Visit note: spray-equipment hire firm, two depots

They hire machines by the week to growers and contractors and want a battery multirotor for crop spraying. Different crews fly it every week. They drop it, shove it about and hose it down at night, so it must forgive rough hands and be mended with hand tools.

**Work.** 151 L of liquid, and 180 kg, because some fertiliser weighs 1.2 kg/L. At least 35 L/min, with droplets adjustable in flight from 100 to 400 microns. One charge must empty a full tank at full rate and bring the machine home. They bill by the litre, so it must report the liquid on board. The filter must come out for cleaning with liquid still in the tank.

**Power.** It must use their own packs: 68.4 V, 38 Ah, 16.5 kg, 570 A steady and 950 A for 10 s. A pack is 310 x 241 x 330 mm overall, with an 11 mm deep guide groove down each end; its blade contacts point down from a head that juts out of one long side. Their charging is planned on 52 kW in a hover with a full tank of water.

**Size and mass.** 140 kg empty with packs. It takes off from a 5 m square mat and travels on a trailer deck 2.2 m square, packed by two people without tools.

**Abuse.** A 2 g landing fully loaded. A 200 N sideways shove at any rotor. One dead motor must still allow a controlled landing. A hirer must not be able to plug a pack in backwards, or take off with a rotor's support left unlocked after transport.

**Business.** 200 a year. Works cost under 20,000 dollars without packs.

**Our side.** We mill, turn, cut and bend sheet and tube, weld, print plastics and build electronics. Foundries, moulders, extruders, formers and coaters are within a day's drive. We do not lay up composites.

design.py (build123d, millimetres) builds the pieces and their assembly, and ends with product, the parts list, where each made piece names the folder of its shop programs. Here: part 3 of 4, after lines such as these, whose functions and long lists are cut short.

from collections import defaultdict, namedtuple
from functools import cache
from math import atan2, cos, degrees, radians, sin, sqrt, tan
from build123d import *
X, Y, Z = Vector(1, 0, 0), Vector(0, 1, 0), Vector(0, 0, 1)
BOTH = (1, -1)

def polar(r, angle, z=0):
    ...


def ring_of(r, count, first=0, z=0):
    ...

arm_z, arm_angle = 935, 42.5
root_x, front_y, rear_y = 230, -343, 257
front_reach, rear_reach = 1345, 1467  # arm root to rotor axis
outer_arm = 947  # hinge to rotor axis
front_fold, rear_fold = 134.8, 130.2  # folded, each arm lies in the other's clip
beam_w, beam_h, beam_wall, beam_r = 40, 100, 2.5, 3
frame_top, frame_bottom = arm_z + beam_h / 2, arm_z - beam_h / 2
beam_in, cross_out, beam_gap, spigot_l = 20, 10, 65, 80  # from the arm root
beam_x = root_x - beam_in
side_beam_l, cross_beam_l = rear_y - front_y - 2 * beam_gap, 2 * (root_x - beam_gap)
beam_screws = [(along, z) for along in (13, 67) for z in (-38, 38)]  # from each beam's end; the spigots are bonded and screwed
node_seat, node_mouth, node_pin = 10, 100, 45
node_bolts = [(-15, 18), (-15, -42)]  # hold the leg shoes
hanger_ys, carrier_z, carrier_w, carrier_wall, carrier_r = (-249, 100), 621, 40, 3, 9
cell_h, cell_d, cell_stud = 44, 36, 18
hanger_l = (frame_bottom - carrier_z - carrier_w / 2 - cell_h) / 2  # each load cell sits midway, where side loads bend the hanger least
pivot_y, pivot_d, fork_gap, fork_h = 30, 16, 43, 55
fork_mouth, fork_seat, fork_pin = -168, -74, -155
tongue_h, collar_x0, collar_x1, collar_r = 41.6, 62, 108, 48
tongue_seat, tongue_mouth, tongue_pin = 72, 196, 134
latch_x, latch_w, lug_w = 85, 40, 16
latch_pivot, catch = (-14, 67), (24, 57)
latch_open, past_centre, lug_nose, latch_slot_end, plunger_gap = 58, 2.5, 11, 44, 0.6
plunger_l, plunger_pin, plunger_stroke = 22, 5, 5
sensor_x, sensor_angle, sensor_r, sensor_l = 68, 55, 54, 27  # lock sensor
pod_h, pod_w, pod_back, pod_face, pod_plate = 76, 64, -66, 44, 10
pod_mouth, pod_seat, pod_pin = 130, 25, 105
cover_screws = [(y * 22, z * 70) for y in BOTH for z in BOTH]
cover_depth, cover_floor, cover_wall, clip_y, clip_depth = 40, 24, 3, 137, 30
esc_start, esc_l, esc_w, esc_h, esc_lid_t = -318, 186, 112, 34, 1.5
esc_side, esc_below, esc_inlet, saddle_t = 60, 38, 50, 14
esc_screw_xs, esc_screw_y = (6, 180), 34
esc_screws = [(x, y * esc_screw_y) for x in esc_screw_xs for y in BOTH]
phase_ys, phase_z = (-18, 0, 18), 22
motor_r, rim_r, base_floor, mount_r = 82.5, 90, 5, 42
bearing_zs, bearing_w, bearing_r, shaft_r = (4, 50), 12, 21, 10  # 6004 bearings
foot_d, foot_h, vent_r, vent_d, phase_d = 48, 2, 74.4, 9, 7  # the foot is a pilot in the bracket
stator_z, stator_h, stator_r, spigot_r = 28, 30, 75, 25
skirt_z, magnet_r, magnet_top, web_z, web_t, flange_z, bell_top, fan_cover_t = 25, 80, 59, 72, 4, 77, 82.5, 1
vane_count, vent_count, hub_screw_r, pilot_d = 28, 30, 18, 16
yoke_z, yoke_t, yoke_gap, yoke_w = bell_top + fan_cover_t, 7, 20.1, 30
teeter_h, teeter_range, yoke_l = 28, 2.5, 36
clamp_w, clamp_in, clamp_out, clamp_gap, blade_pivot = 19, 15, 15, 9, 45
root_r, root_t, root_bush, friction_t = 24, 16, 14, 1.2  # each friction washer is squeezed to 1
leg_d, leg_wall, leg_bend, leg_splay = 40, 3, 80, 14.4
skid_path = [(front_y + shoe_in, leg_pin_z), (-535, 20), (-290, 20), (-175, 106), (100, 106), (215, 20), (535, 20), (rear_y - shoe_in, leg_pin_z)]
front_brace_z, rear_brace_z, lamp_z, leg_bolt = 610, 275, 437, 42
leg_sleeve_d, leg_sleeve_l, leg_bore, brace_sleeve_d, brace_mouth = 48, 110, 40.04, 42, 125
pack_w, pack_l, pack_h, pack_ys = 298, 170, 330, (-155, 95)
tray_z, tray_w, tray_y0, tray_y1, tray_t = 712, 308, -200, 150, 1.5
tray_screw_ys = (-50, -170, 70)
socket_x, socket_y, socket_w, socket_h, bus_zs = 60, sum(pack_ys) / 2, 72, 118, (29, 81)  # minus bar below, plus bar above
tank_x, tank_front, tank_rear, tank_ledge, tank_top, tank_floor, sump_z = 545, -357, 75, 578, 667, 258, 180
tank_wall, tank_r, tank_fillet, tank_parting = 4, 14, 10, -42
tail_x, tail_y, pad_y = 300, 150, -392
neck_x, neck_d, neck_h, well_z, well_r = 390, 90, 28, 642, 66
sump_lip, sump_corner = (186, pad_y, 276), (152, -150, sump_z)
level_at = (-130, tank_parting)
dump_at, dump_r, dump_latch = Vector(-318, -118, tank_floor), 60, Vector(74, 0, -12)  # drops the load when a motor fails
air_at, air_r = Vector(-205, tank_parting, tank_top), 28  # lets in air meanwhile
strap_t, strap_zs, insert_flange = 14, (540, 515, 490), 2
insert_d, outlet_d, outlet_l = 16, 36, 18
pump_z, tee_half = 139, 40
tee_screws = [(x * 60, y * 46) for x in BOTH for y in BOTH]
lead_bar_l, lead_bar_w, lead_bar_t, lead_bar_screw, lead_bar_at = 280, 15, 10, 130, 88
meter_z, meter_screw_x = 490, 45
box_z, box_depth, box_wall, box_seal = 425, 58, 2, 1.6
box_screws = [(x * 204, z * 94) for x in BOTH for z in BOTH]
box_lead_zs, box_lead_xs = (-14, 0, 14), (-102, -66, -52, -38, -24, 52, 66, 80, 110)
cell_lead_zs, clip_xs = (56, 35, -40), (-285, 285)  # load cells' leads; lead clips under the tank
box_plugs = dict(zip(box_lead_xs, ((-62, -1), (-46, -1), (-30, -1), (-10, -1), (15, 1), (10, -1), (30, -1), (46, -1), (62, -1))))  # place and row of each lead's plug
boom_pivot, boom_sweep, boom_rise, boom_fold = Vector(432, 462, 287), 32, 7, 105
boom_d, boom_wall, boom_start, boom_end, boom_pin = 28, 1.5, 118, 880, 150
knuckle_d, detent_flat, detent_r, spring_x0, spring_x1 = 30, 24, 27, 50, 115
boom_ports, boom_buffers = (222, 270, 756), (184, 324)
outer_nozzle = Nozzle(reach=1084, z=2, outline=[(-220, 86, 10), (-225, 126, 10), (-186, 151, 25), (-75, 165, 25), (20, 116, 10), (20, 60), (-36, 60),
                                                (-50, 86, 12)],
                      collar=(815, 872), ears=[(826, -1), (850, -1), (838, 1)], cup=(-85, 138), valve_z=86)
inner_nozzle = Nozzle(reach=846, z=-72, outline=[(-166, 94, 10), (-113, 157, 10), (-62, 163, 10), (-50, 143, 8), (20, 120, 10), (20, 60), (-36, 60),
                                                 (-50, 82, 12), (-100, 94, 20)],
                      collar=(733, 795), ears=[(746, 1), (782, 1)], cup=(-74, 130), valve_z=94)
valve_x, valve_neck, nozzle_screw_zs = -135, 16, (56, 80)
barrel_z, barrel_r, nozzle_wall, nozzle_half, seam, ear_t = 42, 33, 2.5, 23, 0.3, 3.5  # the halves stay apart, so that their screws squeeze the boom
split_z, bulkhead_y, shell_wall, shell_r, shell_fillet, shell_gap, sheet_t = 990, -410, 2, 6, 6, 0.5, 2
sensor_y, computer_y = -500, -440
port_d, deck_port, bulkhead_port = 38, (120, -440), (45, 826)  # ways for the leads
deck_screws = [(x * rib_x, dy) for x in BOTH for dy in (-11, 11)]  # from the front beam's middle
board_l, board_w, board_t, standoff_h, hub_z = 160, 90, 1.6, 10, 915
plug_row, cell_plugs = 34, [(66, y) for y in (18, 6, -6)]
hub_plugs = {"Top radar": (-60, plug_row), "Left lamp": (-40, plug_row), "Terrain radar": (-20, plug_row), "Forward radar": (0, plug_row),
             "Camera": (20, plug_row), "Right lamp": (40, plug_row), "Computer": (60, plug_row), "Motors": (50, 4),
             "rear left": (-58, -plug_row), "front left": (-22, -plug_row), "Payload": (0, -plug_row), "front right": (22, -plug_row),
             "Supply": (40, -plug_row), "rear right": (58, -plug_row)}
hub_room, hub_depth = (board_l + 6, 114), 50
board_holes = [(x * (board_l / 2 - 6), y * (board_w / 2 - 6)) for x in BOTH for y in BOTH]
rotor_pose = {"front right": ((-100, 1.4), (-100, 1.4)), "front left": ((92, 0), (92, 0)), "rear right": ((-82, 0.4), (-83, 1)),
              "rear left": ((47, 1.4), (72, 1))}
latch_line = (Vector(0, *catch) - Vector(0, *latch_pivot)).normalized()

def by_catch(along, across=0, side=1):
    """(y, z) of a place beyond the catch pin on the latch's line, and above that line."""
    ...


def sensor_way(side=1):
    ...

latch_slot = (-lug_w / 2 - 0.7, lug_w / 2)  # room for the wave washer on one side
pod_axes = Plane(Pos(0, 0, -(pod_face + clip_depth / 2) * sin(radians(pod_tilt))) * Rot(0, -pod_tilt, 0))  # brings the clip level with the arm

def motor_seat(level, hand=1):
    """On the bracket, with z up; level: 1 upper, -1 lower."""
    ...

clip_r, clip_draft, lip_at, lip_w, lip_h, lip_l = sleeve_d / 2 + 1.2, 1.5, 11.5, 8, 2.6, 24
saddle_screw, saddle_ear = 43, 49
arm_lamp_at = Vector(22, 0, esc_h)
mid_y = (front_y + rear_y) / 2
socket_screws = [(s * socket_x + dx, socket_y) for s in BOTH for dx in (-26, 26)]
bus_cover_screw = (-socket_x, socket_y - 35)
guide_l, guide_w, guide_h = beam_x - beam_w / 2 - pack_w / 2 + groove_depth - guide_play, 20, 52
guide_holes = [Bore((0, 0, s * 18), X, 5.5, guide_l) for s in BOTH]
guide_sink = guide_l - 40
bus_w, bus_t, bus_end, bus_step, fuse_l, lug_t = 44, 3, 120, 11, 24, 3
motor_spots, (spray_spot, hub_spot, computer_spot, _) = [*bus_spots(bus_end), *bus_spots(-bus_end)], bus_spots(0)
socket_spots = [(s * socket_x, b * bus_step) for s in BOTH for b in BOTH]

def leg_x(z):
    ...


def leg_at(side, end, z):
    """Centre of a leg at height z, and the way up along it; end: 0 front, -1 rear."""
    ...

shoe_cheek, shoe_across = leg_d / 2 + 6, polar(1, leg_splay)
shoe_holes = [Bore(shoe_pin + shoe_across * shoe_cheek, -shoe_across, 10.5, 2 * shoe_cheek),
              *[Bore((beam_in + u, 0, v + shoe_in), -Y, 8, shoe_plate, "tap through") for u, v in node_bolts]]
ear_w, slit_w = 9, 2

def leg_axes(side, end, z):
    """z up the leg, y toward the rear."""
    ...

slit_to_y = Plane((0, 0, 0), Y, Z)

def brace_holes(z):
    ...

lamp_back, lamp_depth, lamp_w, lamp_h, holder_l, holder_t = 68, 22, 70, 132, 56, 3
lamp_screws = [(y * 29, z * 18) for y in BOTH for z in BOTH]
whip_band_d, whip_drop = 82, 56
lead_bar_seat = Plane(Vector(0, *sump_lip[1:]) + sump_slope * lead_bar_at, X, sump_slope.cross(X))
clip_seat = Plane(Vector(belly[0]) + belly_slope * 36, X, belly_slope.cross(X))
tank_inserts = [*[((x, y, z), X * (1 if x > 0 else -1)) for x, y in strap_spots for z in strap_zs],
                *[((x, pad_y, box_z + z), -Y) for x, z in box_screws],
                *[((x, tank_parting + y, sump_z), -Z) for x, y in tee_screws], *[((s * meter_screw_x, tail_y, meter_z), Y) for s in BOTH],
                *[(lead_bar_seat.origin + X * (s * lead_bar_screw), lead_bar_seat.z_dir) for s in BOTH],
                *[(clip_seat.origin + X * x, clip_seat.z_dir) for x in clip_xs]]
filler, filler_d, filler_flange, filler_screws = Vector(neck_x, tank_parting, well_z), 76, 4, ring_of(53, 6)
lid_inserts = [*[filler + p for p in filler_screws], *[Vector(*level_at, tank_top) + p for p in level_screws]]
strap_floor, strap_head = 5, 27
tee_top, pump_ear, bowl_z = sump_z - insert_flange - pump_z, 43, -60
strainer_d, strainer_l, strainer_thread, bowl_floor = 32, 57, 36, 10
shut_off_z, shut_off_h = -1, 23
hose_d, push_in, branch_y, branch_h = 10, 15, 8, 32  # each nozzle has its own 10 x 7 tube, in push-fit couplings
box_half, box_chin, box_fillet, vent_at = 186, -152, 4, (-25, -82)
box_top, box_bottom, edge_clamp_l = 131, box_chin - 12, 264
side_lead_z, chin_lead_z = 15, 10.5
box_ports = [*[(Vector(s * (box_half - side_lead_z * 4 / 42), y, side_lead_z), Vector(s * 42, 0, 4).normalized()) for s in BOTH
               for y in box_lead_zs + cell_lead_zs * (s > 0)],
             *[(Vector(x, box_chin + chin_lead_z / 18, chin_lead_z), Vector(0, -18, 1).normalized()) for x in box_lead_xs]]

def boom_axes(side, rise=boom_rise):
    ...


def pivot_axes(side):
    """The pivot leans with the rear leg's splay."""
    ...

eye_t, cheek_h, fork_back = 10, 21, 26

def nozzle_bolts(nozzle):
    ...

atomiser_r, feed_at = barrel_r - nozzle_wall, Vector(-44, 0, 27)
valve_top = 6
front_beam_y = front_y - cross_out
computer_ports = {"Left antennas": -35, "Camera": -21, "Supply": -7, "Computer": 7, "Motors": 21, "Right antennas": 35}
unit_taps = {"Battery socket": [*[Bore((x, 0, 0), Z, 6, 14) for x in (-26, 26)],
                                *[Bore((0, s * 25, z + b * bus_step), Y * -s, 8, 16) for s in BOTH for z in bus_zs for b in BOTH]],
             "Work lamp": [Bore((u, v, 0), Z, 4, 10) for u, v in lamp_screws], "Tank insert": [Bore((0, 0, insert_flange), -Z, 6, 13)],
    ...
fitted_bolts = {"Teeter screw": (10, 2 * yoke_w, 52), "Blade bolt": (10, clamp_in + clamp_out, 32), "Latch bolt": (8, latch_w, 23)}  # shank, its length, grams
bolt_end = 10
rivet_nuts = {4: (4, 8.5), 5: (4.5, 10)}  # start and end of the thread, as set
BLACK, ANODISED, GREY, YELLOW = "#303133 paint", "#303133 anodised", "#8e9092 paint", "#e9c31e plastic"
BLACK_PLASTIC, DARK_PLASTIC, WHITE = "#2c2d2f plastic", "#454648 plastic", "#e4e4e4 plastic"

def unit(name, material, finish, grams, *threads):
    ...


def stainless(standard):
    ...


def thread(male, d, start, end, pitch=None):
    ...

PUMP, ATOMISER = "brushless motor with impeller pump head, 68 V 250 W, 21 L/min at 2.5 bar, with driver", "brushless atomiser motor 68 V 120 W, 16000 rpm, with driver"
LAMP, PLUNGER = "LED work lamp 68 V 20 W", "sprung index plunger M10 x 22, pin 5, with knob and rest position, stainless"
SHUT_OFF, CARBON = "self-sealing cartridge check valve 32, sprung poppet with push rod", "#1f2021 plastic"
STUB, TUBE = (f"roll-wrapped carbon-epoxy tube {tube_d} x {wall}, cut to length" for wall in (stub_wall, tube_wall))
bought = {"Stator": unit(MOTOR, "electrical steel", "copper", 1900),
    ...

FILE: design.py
          "Circlip": {**unit("shaft circlip DIN 471 20 x 1.2, groove 19 x 1.3", "spring steel", "blackened spring steel", 1.3), "flexible": True},
          # At full thrust the rear stub carries 180 MPa and the arm tube 140, of the laminate's 600
          "Front stub": unit(STUB, "carbon fibre epoxy", CARBON, 284), "Rear stub": unit(STUB, "carbon fibre epoxy", CARBON, 395),
          "Arm tube": unit(TUBE, "carbon fibre epoxy", CARBON, 520), "Left arm tube": unit(TUBE, "carbon fibre epoxy", CARBON, 520),
          **{name: unit(f"fitted bolt A4-80, ground shank {d} by {length} with M{d - 2} end", "stainless steel", "stainless steel", grams,
                        thread(True, d - 2, (0, 0, -length), (0, 0, -length - bolt_end))) for name, (d, length, grams) in fitted_bolts.items()},
          "Friction washer": unit("polyurethane friction washer 10.2 x 36 x 1.2", "TPU", BLACK_PLASTIC, 1.3),
          "Blade bush": unit("bronze bush ISO 4379 10 x 14 x 16", "phosphor bronze", "bronze", 10.6),
          "Teeter bush": unit("flanged composite bush 10 x 12 x 12, flange 18", "bronze strip with PTFE lining", "bronze", 4),
          "Stop screw": unit("flat-point set screw M8 x 8 with locking patch, stainless", "stainless steel", "blackened steel", 2.3,
                             thread(True, 8, (0, 0, 0), (0, 0, -8))),
          "Clip lip": unit("self-adhesive rubber D-strip 8 x 2.6, 40 Shore", "rubber EPDM", "black rubber", 0.5),
          "Phase sleeve": unit("silicone lead sleeve 7 x 9 x 14", "silicone", "#77797b rubber", 0.4),
          "Port sleeve": unit("rubber sleeve grommet 18 x 9", "rubber EPDM", "black rubber", 0.7),
          "Hinge bush": unit("flanged composite bush 16 x 18 x 17, flange 24", "mild steel strip with sintered bronze and PTFE lining",
                             "tin-plated steel", 8.3),
          "Pin washer": unit("large washer ISO 7093 M8, A2", "stainless steel", "stainless steel", 6),
          "Catch pin": unit("centre-grooved pin ISO 8742 8 x 40, stainless", "stainless steel", "stainless steel", 16),
          "Plunger body": unit(PLUNGER, "stainless steel", "blackened steel", 9, thread(True, 10, (0, 0, -plunger_l), (0, 0, 0))),
          "Plunger pin": unit(PLUNGER, "hardened stainless steel", "blackened steel", 8),
          "Teeter pad": unit("rubber damper pad 34 x 12 x 6.3, 60 Shore", "rubber EPDM", "black rubber", 3), "Wave washer": {"bought": "DIN137 M8"},
          "Tube pin": unit("spring pin ISO 8752 6 x 75, stainless", "stainless steel", "blackened steel", 10),
          "Boom pin": unit("spring pin ISO 8752 6 x 30, stainless", "stainless steel", "blackened steel", 4),
          "Lock sensor": unit("potted inductive sensor 12 V, 4 x 27, range 1.5 on all metals", "stainless steel", "blackened steel", 2.5),
          "Power stage": unit("potted three-phase motor driver module 120 V 250 A, CAN with PWM fallback", "FR4", "green plastic", 190),
          "Phase gland": unit("triple strain relief for 7 mm leads", "TPE", "#8e9092 plastic", 10), "Arm lamp": unit("LED position lamp 12 V 0.6 W", "PC", DARK_PLASTIC, 10),
          "Battery": unit("lithium battery pack 18S 68.4 V 38 Ah, 15C, 25C for 10 s, with protection, thermistor, fuse and power switch", "PC-ABS",
                          "#3c3d3f plastic", 16500),
          "Battery socket": unit("polarised blade socket 100 V 500 A, 1000 A for 10 s", "PBT-GF30", BLACK_PLASTIC, 560),
          **{name: unit(f"bolt-on terminal fuse {amps} A 100 V, M6", "PBT", BLACK_PLASTIC, 25)
             for name, amps in (("Terminal fuse", 30), ("Motor fuse", 250), ("Avionics fuse", 10))},
          "Cable lug": unit("cable lug to 25 mm2, M6", "copper", "tin", 8),
          "Load cell": unit("sealed in-line load cell 5 kN, M10 studs, 12 V, CAN", "aluminium", BLACK, 105,
                            thread(True, 10, (0, 0, 0), (0, 0, -cell_stud)), thread(True, 10, (0, 0, cell_h), (0, 0, cell_h + cell_stud))),
          "Work lamp": unit(LAMP, "aluminium", BLACK, 230), "Lamp lens": unit(LAMP, "PC", "#f4f4f4 plastic", 27),
          "Whip antenna": unit("whip antenna 2.4 and 5.8 GHz, thread-forming stud 12", "ABS", BLACK_PLASTIC, 30,
                               thread(True, 12, (0, 0, 0), (0, 0, -14), -1.75)),
          "Tank insert": unit("spin-weld boss 16, flange 24, with blind M6 insert", "HDPE", "#dcdcdc plastic", 7),
          "Tank outlet": unit("spin-weld outlet spigot 36 with O-ring groove", "HDPE", "#dcdcdc plastic", 13),
          "Dump valve": unit("weld-in flap valve, bore 110, with 12 V release latch", "HDPE", "#dcdcdc plastic", 300),
          "Tank vent": unit("weld-in vacuum relief valve, bore 50", "HDPE", "#dcdcdc plastic", 30),
          "Lead clip": unit("nylon P-clip for a lead of 5, M6", "PA6", BLACK_PLASTIC, 0.8),
          "Hose branch": unit("push-fit Y coupling 12 to 2 x 10", "PP", BLACK_PLASTIC, 15),
          "Shut-off body": unit(SHUT_OFF, "acetal (POM)", WHITE, 5), "Shut-off poppet": unit(SHUT_OFF, "stainless steel 316", "stainless steel", 15),
          "Lid insert": unit("knurled heat-set insert M4, closed end", "stainless steel 316", "stainless steel", 2.2),
          "Filler ring": unit("filler ring S90 x 4 with flange gasket", "PP", BLACK_PLASTIC, 60,
                              thread(True, neck_d, (0, 0, neck_h), (0, 0, filler_flange + 2), 4)),
          "Tank cap": unit("vented screw cap S90 x 4 with seal", "PP", BLACK_PLASTIC, 60, thread(False, neck_d, (0, 0, -19), (0, 0, 0), 4)),
          "Level sensor": unit("float level sensor 12 V, 440 long, with flange gasket", "PP", BLACK_PLASTIC, 160),
          "Strainer": unit("screw-in strainer cartridge 32 x 57, 50 mesh, M36 x 2, with gasket", "PP", BLACK_PLASTIC, 24,
                           thread(True, strainer_thread, (0, 0, 0), (0, 0, bowl_floor))),
          "O-ring": {"bought": "ORING 32x2.5", "material": "rubber FKM"}, "Pump body": unit(PUMP, "PP-GF30", BLACK_PLASTIC, 620),
          "Pump impeller": unit(PUMP, "PP-GF30", DARK_PLASTIC, 150),
          "Flowmeter": unit("two-channel magnetic flowmeter 12 V, 25 L/min", "PP-GF30", BLACK_PLASTIC, 330),
          "Vent plug": unit("snap-in membrane vent 16", "PA6", BLACK_PLASTIC, 3),
          "Boom buffer": unit("rubber buffer ring 28 x 40 x 22", "rubber EPDM", "black rubber", 16),
          "Atomiser motor": unit(ATOMISER, "PP-GF30", DARK_PLASTIC, 260),
          "Atomiser rotor": unit(ATOMISER, "stainless steel 316", "stainless steel", 90),
          "Spray valve": unit("solenoid valve 2/2, 12 V 2.5 W, bore 8", "PP", BLACK_PLASTIC, 90),
          "Flight computer": unit("sealed flight computer 30-100 V 20 W, two supply inputs, damped IMU, 4 CAN, 8 PWM, with video radio and RTK receiver",
                                  "aluminium", "aluminium", 600),
          "Forward radar": unit("millimetre-wave radar 68 V 10 W", "PC", DARK_PLASTIC, 700),
          "Top radar": unit("all-round scanning radar 68 V 15 W", "PC", "#535456 plastic", 800),
          "Terrain radar": unit("flat terrain radar 12 V 2 W", "PC", DARK_PLASTIC, 50),
          "Camera": unit("sealed pilot camera 12 V 2 W, coaxial video output", "PC", BLACK_PLASTIC, 70),
          "RTK antenna": unit("helical RTK antenna, M12 stud", "ASA", "#535456 plastic", 70, thread(True, 12, (0, 0, 0), (0, 0, -12))),
          "Spacer": unit("aluminium spacer M5, 10 x 72.5", "aluminium", "aluminium", 11),
          "Tray sleeve": unit("aluminium spacer M6, 12 x 95", "aluminium", "aluminium", 20),
          "Hanger sleeve": unit("aluminium spacer M10, 16 x 95", "aluminium", "aluminium", 27),
          "Carrier sleeve": unit("aluminium spacer M10, 16 x 34", "aluminium", "aluminium", 10),
          "Sealing washer": unit("sealing washer 6.4 x 16 x 1.5", "rubber EPDM", "#c8c8c8 plastic", 0.4),
          "Grommet": unit("grommet for a hole of 38 in sheet of 2", "rubber EPDM", "black rubber", 4),
          "Lead socket": unit("keyed IP67 panel connector M8 x 0.75 with its plug, 125 V", "PA6", BLACK_PLASTIC, 2.5,
                              thread(True, 8, (0, 0, 0), (0, 0, -6), 0.75)),
          "Socket ring": unit("knurled ring M8 x 0.75 for the panel connector", "PA6", BLACK_PLASTIC, 0.1, thread(False, 8, (0, 0, 0), (0, 0, 3), 0.75)),
          **{name: unit("self-adhesive closed-cell EPDM foam tape 6 x 2.4", "foam", "black rubber", grams)
             for name, grams in (("Cover seal", 3), ("Hub seal", 1.4))},
          "Edge clamp": {**unit("steel-cored edge clip strip for 5 to 6", "PVC", DARK_PLASTIC, 14), "flexible": True},
          **{name: {**unit("weatherproof black nylon strap tie, 4.8 wide", "PA6", BLACK_PLASTIC, 1.2), "flexible": True}
             for name in ("Leg tie", "Brace tie")},
          "Long boot": unit("cable sleeve grommet 24 x 40", "rubber EPDM", "black rubber", 8),
          "Short boot": unit("cable sleeve grommet 24 x 18", "rubber EPDM", "black rubber", 4),
          "Standoff": {"bought": "STANDOFF M3x12"}, "Clinch nut": {"bought": "CLINCH M4"},
          **{f"Rivet nut M{d}": unit(f"countersunk rivet nut M{d} for a wall of 2.5, as set", "zinc steel", "zinc steel", {4: 1, 5: 1.4}[d], thread(False, d, (0, 0, -neck), (0, 0, -end))) for d, (neck, end) in rivet_nuts.items()},
          "Tray washer": unit("large washer ISO 7093 M6, A2", "stainless steel", "stainless steel", 2.8),
          "Washer M6": stainless("ISO7089 M6"), "Nut M12": stainless("ISO4035 M12"),
          **{f"Nut M{d}": stainless(f"ISO10511 M{d}") for d in (4, 5, 6, 8, 10)}}
for name, taps in unit_taps.items():
    bought[name]["threads"] += [thread(False, tap.d, tap.at, Vector(tap.at) + tap.along * tap.depth) for tap in taps]
# Every screw in a metal thread is set with threadlocker
SCREW_STANDARDS = {"Cap screw": "ISO4762", "Button screw": "ISO7380", "Countersunk screw": "ISO10642", "Tapping screw": "TAPPING"}


# ---- Assembly: each function places its copies and returns its steps ----

places, bodies = defaultdict(list), defaultdict(list, frame=[])
joins, joints, stops, drives, springs, followers, cables = [], [], [], [], [], [], []
HOME = Location()


def point(axes, *p):
    return (axes * Pos(Vector(*p))).position


def way(axes, v):
    return point(axes, v) - axes.position


def facing(p, up):
    return Plane(p, z_dir=up).location


def put(piece, at, body="frame"):
    places[piece].append(at)
    bodies[body].append(f"{piece}-{len(places[piece])}")
    return bodies[body][-1]


def step(names, axes, side, travel):
    return {"put": [names] if isinstance(names, str) else list(names), "from": list(way(axes, side)), "travel": travel}


def group(name, first, steps, axes, side, travel):
    return [{"group": name, "steps": [{"put": [first]}, *steps]}, step("@" + name, axes, side, travel)]


def fit(piece, axes, spots, up, body="frame", travel=None, into=(), join="press"):
    """Screws, nuts or pins that go in along one direction; into: what they are joined to."""
    names = [put(piece, axes * facing(p, up), body) for p in spots]
    joins.extend([name, other, join] for name in names for other in into)
    return step(names, axes, up, travel or (float(piece.rpartition("x")[2]) + 3 if "screw" in piece else 16))


def bolt(d, length, grip, axes, spots, up, body="frame"):
    return [fit(f"Cap screw M{d}x{length}", axes, spots, up, body), fit(f"Nut M{d}", axes, [Vector(p) - up * grip for p in spots], -up, body)]


def fitted_bolt(name, axes, middle, up, body):
    """The nut tightens against the shank's shoulder, so the pivot runs on no thread."""
    d, length, _ = fitted_bolts[name]
    return [fit(name, axes, [Vector(middle) + up * (length / 2)], up, body, length + bolt_end + 3),
            fit(f"Nut M{d - 2}", axes, [Vector(middle) - up * (length / 2)], -up, body)]


def on_washers(screw, washer, t, axes, spots, up):
    return [fit(washer, axes, spots, up), fit(screw, axes, [Vector(p) + up * t for p in spots], up)]


def crush_sleeve(piece, tube, p, side, travel):
    """Bonded inside a box tube, where a bolt passes through both walls."""
    name = put(piece, Pos(p))
    joins.append([name, tube, "glue"])
    return step(name, HOME, side, travel)


def collar_bolts(axes, d, zs, body="frame"):
    return bolt(5, 25, 2 * ear_w, axes, [(d / 2 + 6, ear_w, z) for z in zs], Y, body)


def hinge(name, on, axes, at, axis, **more):
    joints.append({"name": name, "type": "hinge", "on": on, "moves": name, "at": list(point(axes, at)), "axis": list(way(axes, axis)), **more})


def cable(d, colour, *legs):
    """legs: (body, axes, corners). The cable runs straight between corners and rounds each one."""
    corners = [(body, point(axes, p)) for body, axes, ps in legs for p in ps]
    runs = [b[1] - a[1] for a, b in zip(corners, corners[1:])]
    through = [(*corners[0], runs[0])]
    for k, ((body, p), a, b) in enumerate(zip(corners[1:], runs, runs[1:])):
        cut = min(max(4 * d * tan(radians(a.get_angle(b)) / 2), 2), a.length * (0.48 if k else 0.9), b.length * (0.48 if k < len(runs) - 2 else 0.9))
        through += [(body, p - a.normalized() * cut, a), (body, p + b.normalized() * cut, b)]
    through.append((*corners[-1], runs[-1]))
    cables.append({"d": d, "finish": colour + " rubber", "through": [[body, list(p), list(v.normalized())] for body, p, v in through]})


def fixed_cable(d, *corners, colour="black"):
    cable(d, colour, ("frame", HOME, corners))


Arm = namedtuple("Arm", "name side front axes reach hand")  # hand: 1 if it folds anticlockwise

arms = [Arm(f"{'front' if front else 'rear'} {'right' if side > 0 else 'left'}", side, front,
            Pos(side * root_x, front_y if front else rear_y, arm_z) * Rot(0, 0, 90 - side * (90 + (arm_angle if front else -arm_angle))),
            front_reach if front else rear_reach, side if front else -side) for front in (True, False) for side in BOTH]


def turned_over(hand):
    return Rot(0 if hand > 0 else 180, 0, 0)


def fit_frame():
    roots = [put("Arm root", arm.axes * turned_over(-arm.hand)) for arm in arms]
    sides = [put("Side beam", Pos(s * beam_x, mid_y, arm_z) * Rot(0, 0, 90) * turned_over(s)) for s in BOTH]
    crosses = [put("Front beam", Pos(0, front_beam_y, arm_z)), put("Rear beam", Pos(0, rear_y + cross_out, arm_z))]
    inside = frame_bottom + beam_wall
    sleeves = [[crush_sleeve(piece, beam, (s * beam_x, y, inside), Y if y > mid_y else -Y, side_beam_l / 2 - abs(y - mid_y) + 15)
                for piece, y in (*[("Tray sleeve", y) for y in tray_screw_ys], ("Hanger sleeve", hanger_ys[1]))]
               for s, beam in zip(BOTH, sides)]
    steps = [{"put": [sides[0]]}, *sleeves[0], step(roots[0], HOME, -Y, 60), step(roots[2], HOME, Y, 60), step(crosses, HOME, -X, 60),
             *group("left side", sides[1], [*sleeves[1], step(roots[1], HOME, -Y, 60), step(roots[3], HOME, Y, 60)], HOME, -X, 60)]
    joins.extend([root, beam, "glue"] for k, root in enumerate(roots) for beam in (sides[k % 2], crosses[k // 2]))
    for out in BOTH:
        steps += [fit("Cap screw M6x12", HOME, [(s * beam_x + out * beam_w / 2, mid_y + e * (side_beam_l / 2 - along), arm_z + z) for s in BOTH
                                                for e in BOTH for along, z in beam_screws], X * out),
                  fit("Cap screw M6x12", HOME, [(e * (cross_beam_l / 2 - along), y + out * beam_w / 2, arm_z + z)
                                                for y in (front_beam_y, rear_y + cross_out) for e in BOTH for along, z in beam_screws], Y * out)]
    for s, beam in zip(BOTH, sides):
        spots = [(s * (beam_x - beam_w / 2), y, arm_z + hole.at[2]) for y in pack_ys for hole in guide_holes]
        steps.append(fit("Rivet nut M5", HOME, spots, X * -s, into=[beam], join="crimp"))
    return [*steps, fit("Rivet nut M4", HOME, [(x, front_beam_y + y, frame_top) for x, y in deck_screws], Z, into=crosses[:1], join="crimp")]


def on_bus(pole, spot):
    """A terminal on the front of a bar; pole: 0 minus, 1 plus."""
    return Vector(spot[0], socket_y + 25, tray_z + tray_t + bus_zs[pole] - spot[1])


def fit_battery_bay():
    floor = tray_z + tray_t
    sockets = [put("Battery socket", Pos(s * socket_x, socket_y, floor) * Rot(0, 0, 90 - 90 * s)) for s in BOTH]
    bars = [put("Bus bar", Pos(on_bus(pole, (0, 0))) * Rot(-90, 0, 0)) for pole in (0, 1)]
    fuses = {"Motor fuse": motor_spots, "Terminal fuse": [spray_spot], "Avionics fuse": [hub_spot, computer_spot]}
    minus, plus = ([on_bus(pole, p) for spots in fuses.values() for p in spots] for pole in (0, 1))
    bus = [step(bars, HOME, Y, 20), step(sockets[1], HOME, -Y, 20),
           fit("Button screw M8x16", HOME, [on_bus(pole, p) + Y * bus_t for pole in (0, 1) for p in socket_spots], Y),
           step([put(name, Pos(on_bus(1, p)) * Rot(90, 0, 0)) for name, spots in fuses.items() for p in spots], HOME, -Y, 60),
           fit("Button screw M6x12", HOME, [p + Y * bus_t for p in plus], Y),
           step([put("Cable lug", Pos(p) * Rot(90, 0, 0)) for p in (*minus, *[p - Y * fuse_l for p in plus])], HOME, -Y, 60),
           fit("Button screw M6x12", HOME, [p - Y * (fuse_l + lug_t) for p in plus], -Y),
           fit("Button screw M6x16", HOME, [p + Y * bus_t for p in minus], Y), fit("Nut M6", HOME, [p - Y * lug_t for p in minus], -Y)]
    tray = [*group("bus", sockets[0], bus, HOME, Z, 200), fit("Cap screw M6x12", HOME, [(x, y, tray_z) for x, y in socket_screws], -Z),
            step(put("Bus cover", Pos(0, 0, floor)), HOME, Z, 200), fit("Tapping screw 3.5x13", HOME, [(*bus_cover_screw, tray_z)], -Z)]
    steps = []
    for s in BOTH:
        for y in pack_ys:
            guide = Pos(s * (beam_x - beam_w / 2), y, arm_z) * Rot(0, 0, 90 + 90 * s)
            steps += [step(put("Pack guide", guide), guide, X, 30),
                      fit("Cap screw M5x50", guide, [Vector(h.at) + X * (guide_l - guide_sink) for h in guide_holes], X, travel=62)]
    hung = [Vector(s * beam_x, y, frame_bottom - tray_t) for s in BOTH for y in tray_screw_ys]
    return [*steps, *group("battery tray", put("Battery tray", HOME), tray, HOME, -Z, 50),
            fit("Cap screw M6x120", HOME, [(p.X, p.Y, frame_top) for p in hung], Z),
            *on_washers("Nut M6", "Tray washer", 1.6, HOME, hung, -Z)]


def lamp_axes(side):
    centre, up = leg_at(side, 0, lamp_z)
    return Plane(centre, Y - up * up.Y, up).location


def fit_landing_gear():
    sides, pins = [], []
    for s in BOTH:
        up = Vector(-s * sin(radians(leg_splay)), 0, cos(radians(leg_splay)))
        skid, steps = put("Skid frame", Plane((s * leg_x(0), 0, 0), Y, Y.cross(up)).location), []
        at = lamp_axes(s)
        holder = put("Lamp holder", at)
        face = at * Plane((-lamp_back, 0, 0), -Y, -X).location
        lamp = [step([put("Work lamp", face), put("Lamp lens", face)], at, -X, 30),
                fit("Button screw M4x10", at, [(holder_t - lamp_back, y, z) for y, z in lamp_screws], X)]
        steps += [*group(f"lamp {s}", holder, lamp, at, Z, 540), *collar_bolts(at, leg_sleeve_d, (0,))]
        front, rear = leg_axes(s, 0, front_brace_z).location * Rot(0, 0, 90 - 90 * s), leg_axes(s, -1, rear_brace_z).location
        tee, root = put("Brace tee", front), put("Boom root right" if s > 0 else "Boom root left", rear)
        for name, at, travel in ((tee, front, 340), (root, rear, 750)):
            steps += [step(name, at, Z, travel), *collar_bolts(at * slit_to_y.location * turned_over(s), leg_sleeve_d, (-leg_bolt, leg_bolt))]
        joins.extend([name, skid, "clamp"] for name in (holder, tee, root))
        for y in (skid_path[0][0], skid_path[-1][0]):
            shoe = Plane((s * beam_x, y, frame_bottom), X * s, Y * -s).location
            steps += [step(put("Leg shoe", shoe), shoe, Z.cross(shoe_across), 80),
                      *bolt(10, 65, 2 * shoe_cheek, shoe, [shoe_holes[0].at], shoe_across)]
        sides.append((skid, steps))
    braces = []
    for piece, end, z in (("Front brace", 0, front_brace_z), ("Rear brace", -1, rear_brace_z)):
        centre, up = leg_at(1, end, z)
        at = Plane((0, centre.Y, z), X, up - X * up.X).location
        braces.append(put(piece, at))
        sockets = ("Boom root right-1", "Boom root left-1") if end else ("Brace tee-1", "Brace tee-2")
        joins.extend([braces[-1], socket, "glue"] for socket in sockets)  # bonded and cross-bolted, so that they cannot rattle
        pins += bolt(5, 50, brace_sleeve_d, at, [(h.at[0], -brace_sleeve_d / 2, 0) for h in brace_holes(z)], -Y)
    steps = [*sides[0][1], step(braces, HOME, -X, 110), *group("left skid", *sides[1], HOME, -X, 110), *pins]
    return [{"put": [sides[0][0]]}, *steps], [fit("Cap screw M8x120", HOME, [(s * (root_x + u), y + e * v, frame_top) for s in BOTH
                                                                             for y, e in ((front_y, -1), (rear_y, 1)) for u, v in node_bolts], Z)]


def fit_board(piece, axes, sheet):
    return [fit("Standoff", axes, [(x, y, -sheet_t) for x, y in board_holes], Z, into=[sheet]),
            step(put(piece, axes * Pos(0, 0, standoff_h)), axes, Z, 20),
            fit("Cap screw M3x6", axes, [(x, y, standoff_h + board_t) for x, y in board_holes], Z)]


def fit_sockets(axes, spots, out):
    return [fit("Lead socket", axes, [Vector(p) + out * 0.1 for p in spots], out, travel=10),  # on its flat seal
            fit("Socket ring", axes, [Vector(p) - out * box_wall for p in spots], -out, travel=8)]


spray_box = Pos(0, pad_y - insert_flange - sheet_t, box_z) * Rot(90, 0, 0)
spray_cover = spray_box * Pos(0, 0, box_seal)
lead_bar = lead_bar_seat.offset(insert_flange + lead_bar_t / 2).location


def clip_axes(x):
    return clip_seat.location * Pos(x, 0, insert_flange) * Rot(0, 0, 0 if x > 0 else 180)


def pump_axes(side):
    return Pos(side * tee_half, tank_parting, pump_z) * Rot(0, side * 90, 0)


def branch_at(side):
    return Vector(side * 18, tail_y + insert_flange + 22, meter_z + 70)


def fit_tank():
    """Returns the steps that bring it between the legs, and those that follow once the frame is on."""
    tank = put("Tank", HOME)
    steps = [fit("Tank insert", HOME, [p for p, o in tank_inserts if o == out], out, travel=20, into=[tank], join="weld")
             for out in (X, -X, Y, -Y, -Z, lead_bar_seat.z_dir, clip_seat.z_dir)]
    outlet = Pos(0, tank_parting, sump_z)
    steps += [step(put("Tank outlet", outlet), HOME, -Z, 20), step(put("O-ring", outlet * Pos(0, 0, -outlet_l / 2 - 2)), HOME, -Z, 20),
              step([put("Lead clip", clip_axes(x)) for x in clip_xs], HOME, clip_seat.z_dir, 20),
              fit("Button screw M6x12", HOME, [point(clip_axes(x), 0, 0, 2) for x in clip_xs], clip_seat.z_dir),
              step(put("Dump valve", Pos(dump_at)), HOME, -Z, 30), step(put("Tank vent", Pos(air_at)), HOME, Z, 30)]
    joins.extend([name, tank, "weld"] for name in ("Tank outlet-1", "Dump valve-1", "Tank vent-1"))
    at = Pos(0, tank_parting, pump_z)
    tee, pumps = put("Pump tee", at), []
    for s in BOTH:
        name, axes = "right pump" if s > 0 else "left pump", pump_axes(s)
        pair = [put("Pump body", axes), put("Pump impeller", axes, name)]
        pumps += [step(put("O-ring", axes * Pos(0, 0, -1)), axes, Z, 10), step(pair, axes, Z, 20),
                  fit("Tapping screw 4.2x16", axes, [(0, y * pump_ear, 5) for y in BOTH], Z)]
        hinge(name, "frame", axes, (0, 0, 58), Z)
        drives.append({"joint": name, "by": pair, "rated": 0.3, "peak": 0.6, "speed": 48000})
    shut_off = [put(piece, at * Pos(0, 0, shut_off_z)) for piece in ("Shut-off body", "Shut-off poppet")]
    joins.append([shut_off[0], tee, "press"])
    later = [*group("pumps", tee, [*pumps, step(shut_off, HOME, Z, 100)], HOME, -Z, 30),
             *on_washers("Cap screw M6x16", "Washer M6", 1.6, at, [(x, y, tee_top - 6) for x, y in tee_screws], -Z),
             step(put("Strainer", at * Pos(0, 0, bowl_z)), HOME, -Z, strainer_l + 3)]
    joins.append(["Cover seal-1", "Spray plate-1", "glue"])
    cover = put("Spray cover", spray_cover)
    plugs = [fit("Vent plug", spray_cover, [(*vent_at, box_depth)], Z, into=[cover], join="snap"),
             *[each for p, out in box_ports for each in fit_sockets(spray_cover, [p], out)]]
    edges = [spray_box * Pos(0, y, (box_seal + box_wall - sheet_t) / 2) * Rot(0, 0, 0 if y > 0 else 180) for y in (box_top, box_bottom)]
    clamps = [put("Edge clamp", edge) for edge in edges]
    joins.extend([clamp, cover, "clamp"] for clamp in clamps)
    meter = Pos(0, tail_y + insert_flange, meter_z) * Rot(-90, 0, 0)
    steps += [step(put("Flowmeter", meter), HOME, Y, 30), fit("Cap screw M6x12", meter, [(s * meter_screw_x, 0, 4) for s in BOTH], Z),
              fit("Hose branch", HOME, [branch_at(s) for s in BOTH], Z, travel=20, into=["Flowmeter-1"]),
              *group("spray controller", put("Spray plate", spray_box * Pos(0, 0, -sheet_t)),
                     [*fit_board("Spray board", spray_box, "Spray plate-1"), step(put("Cover seal", spray_box), HOME, -Y, 30)], HOME, -Y, 30),
              fit("Washer M6", spray_box, [(x, y, 0) for x, y in box_screws], Z), *group("spray cover", cover, plugs, HOME, -Y, 60),
              *on_washers("Button screw M6x16", "Sealing washer", 1.3, spray_cover, [(x, y, box_wall) for x, y in box_screws], Z),
              *[step(clamp, edge, Y, 10) for clamp, edge in zip(clamps, edges)],
              fit("Lid insert", HOME, lid_inserts, Z, into=[tank]), fit("Level sensor", HOME, [(*level_at, tank_top)], Z, travel=450),
              fit("Filler ring", HOME, [filler], Z, travel=30), fit("Button screw M4x10", HOME, [p + Z * filler_flange for p in lid_inserts], Z),
              fit("Tank cap", HOME, [filler + Z * neck_h], Z, travel=30),
              step(put("Lead bar", lead_bar), lead_bar, Z, 20),
              *on_washers("Button screw M6x20", "Washer M6", 1.6, lead_bar, [(s * lead_bar_screw, 0, lead_bar_t / 2) for s in BOTH], Z)]
    for piece, half, y in zip(("Front carrier", "Rear carrier"), (tank_x, tail_x), hanger_ys):
        straps = [Plane((s * (half + insert_flange), y, carrier_z), Y * s, X * s).location for s in BOTH]
        ends = [each for strap in straps for each in (step(put("Tank strap", strap), strap, Z, 35),
                                                      fit("Cap screw M6x60", strap, [(0, strap_head, strap_t / 2)], Y))]
        bar, tops = put(piece, Pos(0, y, carrier_z)), [Vector(s * beam_x, y, carrier_z + carrier_w / 2) for s in BOTH]
        sleeves = [crush_sleeve("Carrier sleeve", bar, p - Z * (carrier_w - carrier_wall), X * s, half - beam_x + 45) for s, p in zip(BOTH, tops)]
        hangers = [fit("Tank hanger", HOME, tops, Z), fit("Cap screw M10x60", HOME, [p - Z * carrier_w for p in tops], -Z),
                   fit("Load cell", HOME, [p + Z * hanger_l for p in tops], Z, travel=25),
                   fit("Tank hanger", HOME, [p + Z * (hanger_l + cell_h) for p in tops], Z, travel=25)]
        steps += [*group(piece.lower(), bar, [*sleeves, *ends, *hangers], HOME, Z, 240),
                  *[fit("Cap screw M6x16", strap, [(0, z - carrier_z, strap_floor) for z in strap_zs], Z) for strap in straps]]
    slid_in = [{"group": "tank", "steps": [{"put": [tank]}, *steps]}, {"put": ["@tank"], "path": [[0, 88, 0], [1100, 0, 0]]}]
    return slid_in, [fit("Cap screw M10x120", HOME, [(s * beam_x, y, frame_top) for y in hanger_ys for s in BOTH], Z), *later]


def fit_nozzle(side, kind, nozzle, boom):
    name, at = boom.replace("boom", f"{kind.lower()} disc"), boom_axes(side, 0) * Pos(nozzle.reach, 0, nozzle.z)
    shells = [put(f"{kind} shell {hand}", at, boom) for hand in ("right", "left")]
    pair, disc = [put("Atomiser motor", at, boom), put("Atomiser rotor", at, name)], put("Spray disc", at, name)
    hinge(name, boom, at, (0, 0, 30), -Z)
    drives.append({"joint": name, "by": pair, "rated": 0.07, "peak": 0.15, "speed": 96000})
    valve = Vector(valve_x, 0, nozzle.valve_z)
    cable(13, "white", (boom, at, [valve + Vector(36, 0, -18), valve + Vector(48, 0, -20), feed_at + Vector(-12, 0, 2), feed_at]))
    cable(4, "black", (boom, at, [valve + Vector(0, -8, valve_top), valve + Vector(30, -10, 16), (-20, 0, 108), (0, 0, 96)]))
    steps = [step(pair, at, Y, 50), step(put("Spray valve", at * Pos(valve), boom), at, Y, 30), step(shells[1], at, Y, 50),
             *[fit("Button screw M4x10", at, [(0, s * barrel_r, z) for z in nozzle_screw_zs], Y * s, boom) for s in BOTH], step(disc, at, -Z, 25),
             fit("Cap screw M3x8", at, [(0, 0, -6)], -Z, name)]
    return [*group(name, shells[0], steps, boom_axes(side), X, 200),
            *bolt(4, 16, 2 * ear_t, at, [p - Y * (side * ear_t) for p in nozzle_bolts(nozzle)], Y * -side, boom)]


def wire_boom(side, name):
    """Each nozzle's hose and lead follow the rear brace, lie in a slack loop behind the pivot and run unbroken inside the tube."""
    at, brace = pivot_axes(side), Vector(0, leg_at(1, -1, rear_brace_z)[0].Y, rear_brace_z)
    loom = Vector(side * 60, 140, 300)
    for x in box_lead_xs[5:8] if side > 0 else box_lead_xs[1:4]:
        lane = side * (78 + abs(x) / 3)
        fixed_cable(4, *under_tank(x), (lane, -112, sump_z - 2.5), (lane, 44, sump_z - 2.5), (lane, 44, 285), loom)
    for k, nozzle, port in ((1, outer_nozzle, boom_ports[0]), (-1, inner_nozzle, boom_ports[1])):
        valve, top = boom_axes(side, 0) * Pos(nozzle.reach + valve_x, 0, nozzle.z + nozzle.valve_z + valve_top), branch_at(side) + Y * (k * branch_y)
        hose = [top + Z * (branch_h - push_in), top + Z * (70 - 6 * k), (side * 30, 260, top.Z + 70 - 6 * k),
                *[brace + Vector(side * x, y, z + 5 * k) for x, y, z in ((40 + 7 * k, 22, 40), (100, 21.4, 0), (235, 21.4, 0), (270, 32, -4),
                                                                         (375, 66, -33), (425, 130, -43))]]
        lead = [loom, *[brace + Vector(side * x, y + 2.5 * k, z) for x, y, z in ((60, 4, -28), (100, 29.6, 0), (235, 29.6, 0), (270, 41, -4),
                                                                                 (370, 73, -33), (418, 136, -43))]]
        for d, start, y, end in ((hose_d, hose, 2.5, (0, 0, 3 - push_in)), (5, lead, -5.2, (0, -9, 0))):
            inside = [(70, y, 5 * k - 40), (port - 23 + 5 * k, y, 5 * k - 36), (port + 13 + 5 * k, y, 5 * k)]
            if k > 0:
                out = [(name, at, [*inside, (boom_end + 30, y, 5)]), (name, valve, [(0, end[1], 30), end])]
            else:
                out = [(name, at, [*inside, (boom_ports[2], y, -5)]), (name, valve, [(38, y, 32), (0, end[1], 17), end])]
            cable(d, "black", ("frame", HOME, start), *out)


def fit_boom(side):
    word = "right" if side > 0 else "left"
    name, slide, at, root = f"{word} boom", f"{word} boom detent", pivot_axes(side), f"Boom root {word}-1"
    knuckle, tube, sleeve = put("Boom knuckle", at, name), put("Boom tube", at, name), put("Detent sleeve", at, slide)
    spring = put("Detent spring", at * facing((spring_x0, 0, 0), X), name)
    steps = [step(sleeve, at, X, 160), step(spring, at, X, 135), fit("Spring seat", at, [(spring_x1, 0, 0)], X, name, 70), step(tube, at, X, 65),
             *[fit("Boom buffer", at, [(x, 0, 0)], X, name, boom_end - x + 5, [tube]) for x in boom_buffers],
             fit("Boom pin", at, [(boom_pin, 0, -15)], Z, name, 35, [knuckle]),
             fit("Port sleeve", at, [(x, 0, -7) for x in boom_ports[:2]], -Z, name, into=[tube]),
             *fit_nozzle(side, "Inner", inner_nozzle, name), *fit_nozzle(side, "Outer", outer_nozzle, name)]
    joins.append([tube, knuckle, "glue"])
    hinge(name, "frame", at, (0, 0, 0), Z * -side, range=[0, boom_fold], holds_by=[sleeve, root])
    stops.extend({"joint": name, "at": angle, "between": [knuckle, root]} for angle in (0, boom_fold))
    joints.append({"name": slide, "type": "slide", "on": name, "moves": slide, "at": list(point(at, 40, 0, 0)), "axis": list(way(at, X)),
                   "range": [0, detent_r - detent_flat + 0.5]})
    followers.append({"joint": slide, "between": [sleeve, root], "toward": -1})
    springs.append({"copy": spring, "from": [slide, list(point(at, spring_x0, 0, 0))], "to": [name, list(point(at, spring_x1, 0, 0))]})
    wire_boom(side, name)
    return [*group(name, knuckle, steps, at, X, 60), *bolt(10, 55, 2 * cheek_h, at, [(0, 0, cheek_h)], Z)]


def spray_plug(x, row):
    return point(spray_box, x, row * plug_row, standoff_h + board_t + 7)


def under_tank(x):
    """A lead from the spray board, through the cover's chin and the lead bar, to the sump's floor."""
    return [spray_plug(*box_plugs[x]), point(spray_cover, x, box_chin + 40, chin_lead_z), point(spray_cover, x, box_chin - 22, chin_lead_z),
            point(lead_bar, x, 30, 0), point(lead_bar, x, -30, 0),
            (x, sump_corner[1] - 2, sump_z - 3)]


def phase_vents(side, level):
    """The three vents that take a motor's leads. The side controller feeds the upper motor on the right and the lower one on the left."""
    return [polar(vent_r, -side * (102 + 12 * k) if level == side else (174 if side > 0 else -114) + 12 * k) for k in (-1, 0, 1)]


def fit_motor(arm, tip, level, azimuth, teeter):
    """One motor with its rotor; level: 1 upper, -1 lower. Returns its steps, the rotor's steps, and the settings that stow the blades."""
    tag = f"{arm.name} {'upper' if level > 0 else 'lower'}"
    body, rotor, rocker, sense = f"{arm.name} arm", f"{tag} rotor", f"{tag} teeter", -arm.hand * level
    still, spun = (tip * motor_seat(level, arm.hand).location * Rot(0, 0, turn) * turned_over(level) for turn in (0, azimuth))
    base, stator = put("Motor base", still, body), put("Stator", still * Pos(0, 0, stator_z), body)
    shaft, bell, magnets = put("Motor shaft", spun, rotor), put("Motor bell", spun, rotor), put("Magnet ring", spun * Pos(0, 0, magnet_top), rotor)
    fixed = []
    for z, side in zip(bearing_zs, (-Z, Z)):
        outer, inner = put("Bearing outer ring", still * Pos(0, 0, z), body), put("Bearing inner ring", still * Pos(0, 0, z), rotor)
        fixed.append(step([outer, inner], still, side, 25))
        joins.extend([[outer, base, "press"], [inner, shaft, "glue"]])
    clip, yoke = put("Circlip", spun * Pos(0, 0, bearing_zs[0] - 1.2), rotor), put("Teeter yoke", spun * Pos(0, 0, yoke_z), rotor)
    pads = [put("Teeter pad", spun * Rot(0, 0, turn) * Pos(0, 0, yoke_z + yoke_t), rotor) for turn in (0, 180)]
    joins.extend([[stator, base, "glue"], [magnets, bell, "glue"], [clip, shaft, "snap"], *[[each, yoke, "glue"] for each in pads]])
    turning = [step(magnets, spun, -Z, 40), step(shaft, spun, -Z, 70), step(put("Fan cover", spun * Pos(0, 0, bell_top), rotor), spun, Z, 15),
               step(yoke, spun, Z, 15),
               fit("Countersunk screw M6x25", spun, ring_of(hub_screw_r, 4, 45, yoke_z + yoke_t - 0.03), Z, rotor), step(pads, spun, Z, 40)]
    sleeves = fit("Phase sleeve", still, [(p.X, level * p.Y, 1) for p in phase_vents(arm.side, level)], Z, body, 25, [base])
    steps = [*group(f"{tag} stator", base, [*fixed, sleeves, step(stator, still, Z, 45)], still, Z, 20),
             fit("Cap screw M6x16", still, ring_of(mount_r, 4, 45, base_floor), Z, body, 80),
             *group(f"{tag} bell", bell, turning, still, Z, 80), step(clip, still, -Z, 25)]
    hinge(rotor, body, still, (0, 0, 33), Z * (sense * level))
    # A full aircraft of 310 kg hovers at about 1610 rpm, with 37 N m above and 30 below; at 1970 rpm, 56 and 45 N m lift 1.5 times its weight
    drives.append({"joint": rotor, "by": [stator, magnets], "rated": 42, "peak": 56, "speed": 12000})

    hub = spun * Pos(0, 0, yoke_z + teeter_h)
    tipped = hub * Rot(0, -teeter * level, 0)
    clamp, stowed = put("Blade clamp", tipped, rocker), {rotor: (90 - azimuth) * sense, rocker: -teeter}
    blades = [fit("Teeter bush", tipped, [Y * (s * clamp_w)], Y * s, rocker, into=[clamp]) for s in BOTH]
    hinge(rocker, rotor, hub, (0, 0, 0), Y * -level, range=[-teeter_range - teeter, teeter_range - teeter], holds_by="load")
    for k, s in enumerate(BOTH):
        fold, seat = f"{tag} blade {k + 1}", tipped * Rot(0, 0, 180 * k) * Pos(blade_pivot, 0, 0)
        blade, spar = (put(f"{kind} {'CCW' if sense > 0 else 'CW'}", seat * turned_over(level), fold) for kind in ("Blade", "Blade spar"))
        washers = [put("Friction washer", seat * Pos(0, 0, z), rocker) for z in (clamp_gap - friction_t, -clamp_gap)]
        bush = fit("Blade bush", seat, [(0, 0, -root_t / 2)], Z, fold, 20, [spar])
        joins.extend([blade, insert, "overmould"] for insert in (spar, *bush["put"]))
        blades += [step(washers, seat, X, 45), *group(fold, spar, [bush, step(blade, seat, Z, 50)], seat, X, 50),
                   *fitted_bolt("Blade bolt", seat, (0, 0, 0), Z * level, rocker)]
        hinge(fold, rocker, seat, (0, 0, 0), Z * level, range=[-90, 90], holds_by=[washers[0], blade], after={rocker: -teeter})
        stowed[fold] = s * 82
    return steps, [*group(f"{tag} blades", clamp, blades, spun, Z, 50), *fitted_bolt("Teeter screw", hub, (0, 0, 0), Y, rotor)], stowed


def fit_controller(axes, boot, body):
    case, stage = put("Controller case", axes, body), put("Power stage", axes, body)
    gland, lamp = put("Phase gland", axes * Pos(esc_l - 0.3, 0, phase_z), body), put("Arm lamp", axes * Pos(arm_lamp_at), body)
    joins.extend([[stage, case, "glue"], [gland, case, "press"], [lamp, case, "glue"]])
    cable(3, "black", (body, axes, [arm_lamp_at, arm_lamp_at - Z * 5]))
    lid = put("Controller lid", axes, body)
    inside = [step(stage, axes, -Z, 40), step(gland, axes, X, 15), step(lamp, axes, Z, 15),
              *group(lid.lower(), lid, [fit(boot, axes, [(esc_inlet, 0, 0)], Z, body, 45, [lid])], axes, -Z, 15)]
    return [*group(f"controller {len(places['Controller case'])}", case, inside, axes, Z, 45),
            fit("Cap screw M4x40", axes, [(x, y, esc_h) for x, y in esc_screws], Z, body)]


def from_bus(pole, spot, top):
    """A lead from its lug, up through the bus cover."""
    lug, lower = on_bus(pole, spot) - Y * (fuse_l * pole + lug_t), spot[1] > 0
    x, y = (lug.X, socket_y - 15 * lower - 1) if pole else (lug.X + (5 if lower else -5), socket_y - 27)
    return [lug + Z * 6, *[(x, y, lug.Z + 6)] * (lower or not pole), (x, y, top)]


def wire_arm(arm, tip, body):
    """Each power stage has its own fused pair, which ends in a plug on the stage: there is no splice, and an arm comes off without cutting."""
    s, e, inlet = arm.side, -arm.side, esc_start + esc_inlet  # e: the side of the tube that carries a controller
    end, fold_x = -1 if arm.front else 1, arm.reach - outer_arm

    def along_arm(y, z):
        """A loose coil in the tube pays out the 50 mm that folding takes."""
        aside = y - 6 * arm.hand
        coil = [(230 + 48 * k - outer_arm, *tuple(polar(25, degrees(atan2(z, y)) + 40 + 90 * k))[:2]) for k in range(8)]
        return [("frame", arm.axes, [(-100, y, z), (60, y, z), (fold_x - 70, aside, z)]),
                (body, tip, [(collar_x1 - outer_arm, aside, z), (tongue_mouth - 16 - outer_arm, y, z), *coil, (inlet - 70, y, z)])]

    def to_winding(vent, level):
        seat = pod_axes.location.inverse() * motor_seat(level, arm.hand).location
        return [point(seat, vent * share + Z * (level * z)) for share, z in ((1, -2), (1, 17), (0.88, stator_z - 6))]

    for n in BOTH:  # the side controller, then the lower one
        for pole, (colour, k) in enumerate((("black", -1), ("red", 1))):
            duct, z = s * (172 + 6 * k), 897 + 5.5 * n
            start = from_bus(pole, (s * (bus_end - bus_step * end), -bus_step * n), z)
            start += [(duct, start[-1][1] + 14 * end, z), (duct, pack_ys[end > 0] + 22 * end, z)]
            outlet = [(inlet, -e * 8, 5 * k), (inlet, e * (esc_side + 17.5), 5 * k)] if n > 0 else [(inlet, 5 * k, 8), (inlet, 5 * k, -esc_below - 17.5)]
            cable(10, colour, ("frame", HOME, start), *along_arm(5.1 * n, 8.1 * k), (body, tip, outlet))
    bus = [*hub_lead(arm.name), *through_bulkhead(s * 45 + 6 * end, 8), (s * 120, -290, 860)]
    bus += [] if arm.front else [(s * 165, -250, 975), (s * 170, 120, 975)]
    (_, _, in_stub), in_tube = along_arm(12.5 * arm.hand, 5.2)
    branch = (tongue_seat - 20 - outer_arm, 4 * arm.hand, 5.2)  # to the lock sensor
    cable(4, "black", ("frame", HOME, bus), ("frame", arm.axes, in_stub), (body, tip, [branch]))
    cable(4, "black", (body, tip, [branch]), in_tube)
    for outlet in ((inlet - 7, e * (esc_side + 17.5), 0), (inlet - 7, 0, -esc_below - 17.5)):
        cable(4, "black", (body, tip, [in_tube[2][-1], (inlet - 7, 0, 0), outlet]))
    inward = Vector(0, arm.hand * sensor_way().Y, sensor_way().Z)
    cable(2, "black", (body, tip, [*[X * (sensor_x - outer_arm) + inward * r for r in (sensor_r - sensor_l, 17)], branch]))
    pod, gland_x = tip * pod_axes.location, esc_start + esc_l + 17
    for k, offset, near, far in zip((-1, 0, 1), phase_ys, phase_vents(s, s), phase_vents(s, -s)):
        cable(phase_d, "#77797b", (body, tip, [(x, e * (esc_side + phase_z), s * offset) for x in (gland_x - 37, gland_x + 25)]),
              (body, pod, [near + Z * (s * offset), *to_winding(near, s)]))
        start = [(gland_x - 37, -offset, -esc_below - phase_z), (gland_x + (30 if s > 0 else 22 - 9 * k), -offset, -esc_below - phase_z)]
        detour = [] if s > 0 else [(-80 - 9 * k, -70 - 3 * k, -50), far + Z * -45]
        cable(phase_d, "#77797b", (body, tip, start), (body, pod, [*detour, *to_winding(far, -s)]))


def fit_arm(arm):
    """Returns the arm's steps and those of its two rotors."""
    body, latch, root = f"{arm.name} arm", f"{arm.name} latch", f"Arm root-{arms.index(arm) + 1}"
    knee, tip = arm.axes * Pos(arm.reach - outer_arm, 0, 0), arm.axes * Pos(arm.reach, 0, 0)
    handed, pod = knee * turned_over(arm.hand), tip * pod_axes.location

    def pin(axes, x, up, on, into):
        return fit("Tube pin", axes, [X * x - up * 37.5], up, on, 90, [into])

    stub, fork = put("Front stub" if arm.front else "Rear stub", arm.axes), put("Hinge fork", handed)
    inner = [step(stub, knee, -X, 100), pin(knee, fork_pin, Y, "frame", fork)]
    if arm.front:
        band = arm.axes * Plane((arm.reach - 1202, 0, 0), -Z, X * arm.hand).location
        clamp = put("Antenna clamp", band)
        joins.append([clamp, stub, "clamp"])
        inner += [step(clamp, knee, -X, 170), *collar_bolts(band * Rot(0, 0, 90), whip_band_d, (0,)),
                  fit("Whip antenna", band, [(whip_drop, 0, 0)], X, travel=25)]
    steps = [*group(f"{arm.name} stub", fork, inner, knee, X, 100), pin(arm.axes, node_pin, Y * arm.hand, "frame", root)]

    tube, tongue = put("Arm tube" if arm.side > 0 else "Left arm tube", knee, body), put("Hinge tongue", handed, body)
    bracket = put("Pod bracket right" if arm.hand > 0 else "Pod bracket left", tip, body)
    joins.extend([[stub, root, "glue"], [stub, fork, "glue"], [tube, tongue, "glue"], [tube, bracket, "glue"]])
    lock = knee * Pos(latch_x, 0, 0) * Rot(0, 0, 90 - 90 * arm.hand)
    outer = [step(tongue, knee, -X, 130), pin(knee, tongue_pin, Y, body, tongue),
             fit("Lock sensor", handed, [X * sensor_x + sensor_way(arm.hand) * sensor_r], sensor_way(arm.hand), body, 30, [tongue], "glue"),
             *[fit("Hinge bush", handed, [(0, pivot_y, s * tongue_h)], Z * s, body, 20, [tongue]) for s in BOTH],
             fit("Catch pin", lock, [(-latch_w / 2, *catch)], X, body, 40, [tongue])]
    for x in esc_screw_xs:
        at = tip * Plane((esc_start + x, 0, 0), Y * -arm.side, X * -arm.side).location * Pos(0, 0, -saddle_t / 2)
        saddle = put("Controller saddle", at, body)
        joins.append([saddle, tube, "clamp"])
        outer += [step(saddle, tip, X, 320), fit("Cap screw M5x25", at, [(-12, saddle_screw, saddle_t / 2)], -X, body)]
    outer += [step(bracket, tip, X, 110), pin(tip, -pod_pin, Y, body, bracket),
              *fit_controller(tip * Plane((esc_start, -arm.side * esc_side, 0), X, Y * -arm.side).location, "Long boot", body),
              *fit_controller(tip * Plane((esc_start, 0, -esc_below), X, -Z).location, "Short boot", body)]
    rotors, stowed = [], {latch: latch_open}
    for level, pose in zip(BOTH, rotor_pose[arm.name]):
        motor, rotor, settings = fit_motor(arm, tip, level, *pose)
        outer, rotors, stowed = outer + motor, rotors + rotor, stowed | settings
    cover = pod * Plane((pod_face, 0, 0), Y * -arm.side, X).location
    cap, lean = put("Pod cover", cover, body), tan(radians(clip_draft))
    lips = [put("Clip lip", cover * Plane((clip_y + lip_at, s * (clip_r + lean * clip_depth / 2), clip_depth / 2), (0, s * lean, 1), (0, -s, lean)).location,
                body) for s in BOTH]
    joins.extend([lip, cap, "glue"] for lip in lips)
    outer += [step(cap, pod, X, 70), fit("Cap screw M4x30", cover, [(u, v, cover_floor) for u, v in cover_screws], Z, body), step(lips, cover, X, 20)]

    lever, wave = put("Latch lever", lock, latch), put("Wave washer", lock * facing((latch_slot[0] + 0.1, *latch_pivot), X), latch)
    detent = f"{arm.name} detent"
    nose = lock * facing((0, *by_catch(lug_nose + plunger_gap)), -latch_line)
    plunger = [put("Plunger body", nose, latch), put("Plunger pin", nose, detent)]
    stop = fit("Stop screw", handed, [(latch_x, -collar_r - 8, 0)], -Y, travel=12)
    steps += [*group(body, tube, outer, handed, Y, 130), fit("Hinge pin", knee, [(0, arm.hand * pivot_y, 0)], Z, travel=120),
              fit("Pin washer", knee, [(0, arm.hand * pivot_y, -fork_h)], -Z),
              fit("Button screw M8x16", knee, [(0, arm.hand * pivot_y, -fork_h - 2)], -Z),
              step(wave, lock, Z, 30), step(lever, lock, Vector(0, latch_pivot[1] - catch[1], catch[0] - latch_pivot[0]).normalized(), 70),
              *fitted_bolt("Latch bolt", lock, (0, *latch_pivot), X, latch), step(plunger, nose, -Z, 30), stop]
    hinge(latch, "frame", lock, (0, *latch_pivot), X, range=[0, latch_open], holds_by=[wave, fork], after={detent: plunger_stroke})
    joints.append({"name": detent, "type": "slide", "on": latch, "moves": detent, "at": list(nose.position), "axis": list(way(nose, -Z)),
                   "range": [0, plunger_stroke], "holds_by": plunger})
    hinge(body, "frame", handed, (0, pivot_y, 0), Z, range=[0, front_fold if arm.front else rear_fold], after={detent: plunger_stroke} | stowed)
    stops.append({"joint": body, "at": 0, "between": [tongue, *stop["put"]]})
    wire_arm(arm, tip, body)
    return steps, rotors


hub_axes = Pos(0, bulkhead_y, hub_z) * Rot(90, 0, 0)


def hub_lead(name):
    """From a plug on the hub board, straight out through its socket in the cover."""
    return [point(hub_axes, *hub_plugs[name], z) for z in (standoff_h + board_t + 7, hub_depth + 32)]


def computer_lead(name, rise=20):
    return [(computer_ports[name], computer_y + 32, frame_top + sheet_t + 40 + z) for z in (0, rise)]


def through_bulkhead(x, z):
    return [(x, bulkhead_y - hub_depth - 28, bulkhead_port[1] + z + 12), *[(x, bulkhead_y + y, bulkhead_port[1] + z) for y in (-30, 30)]]
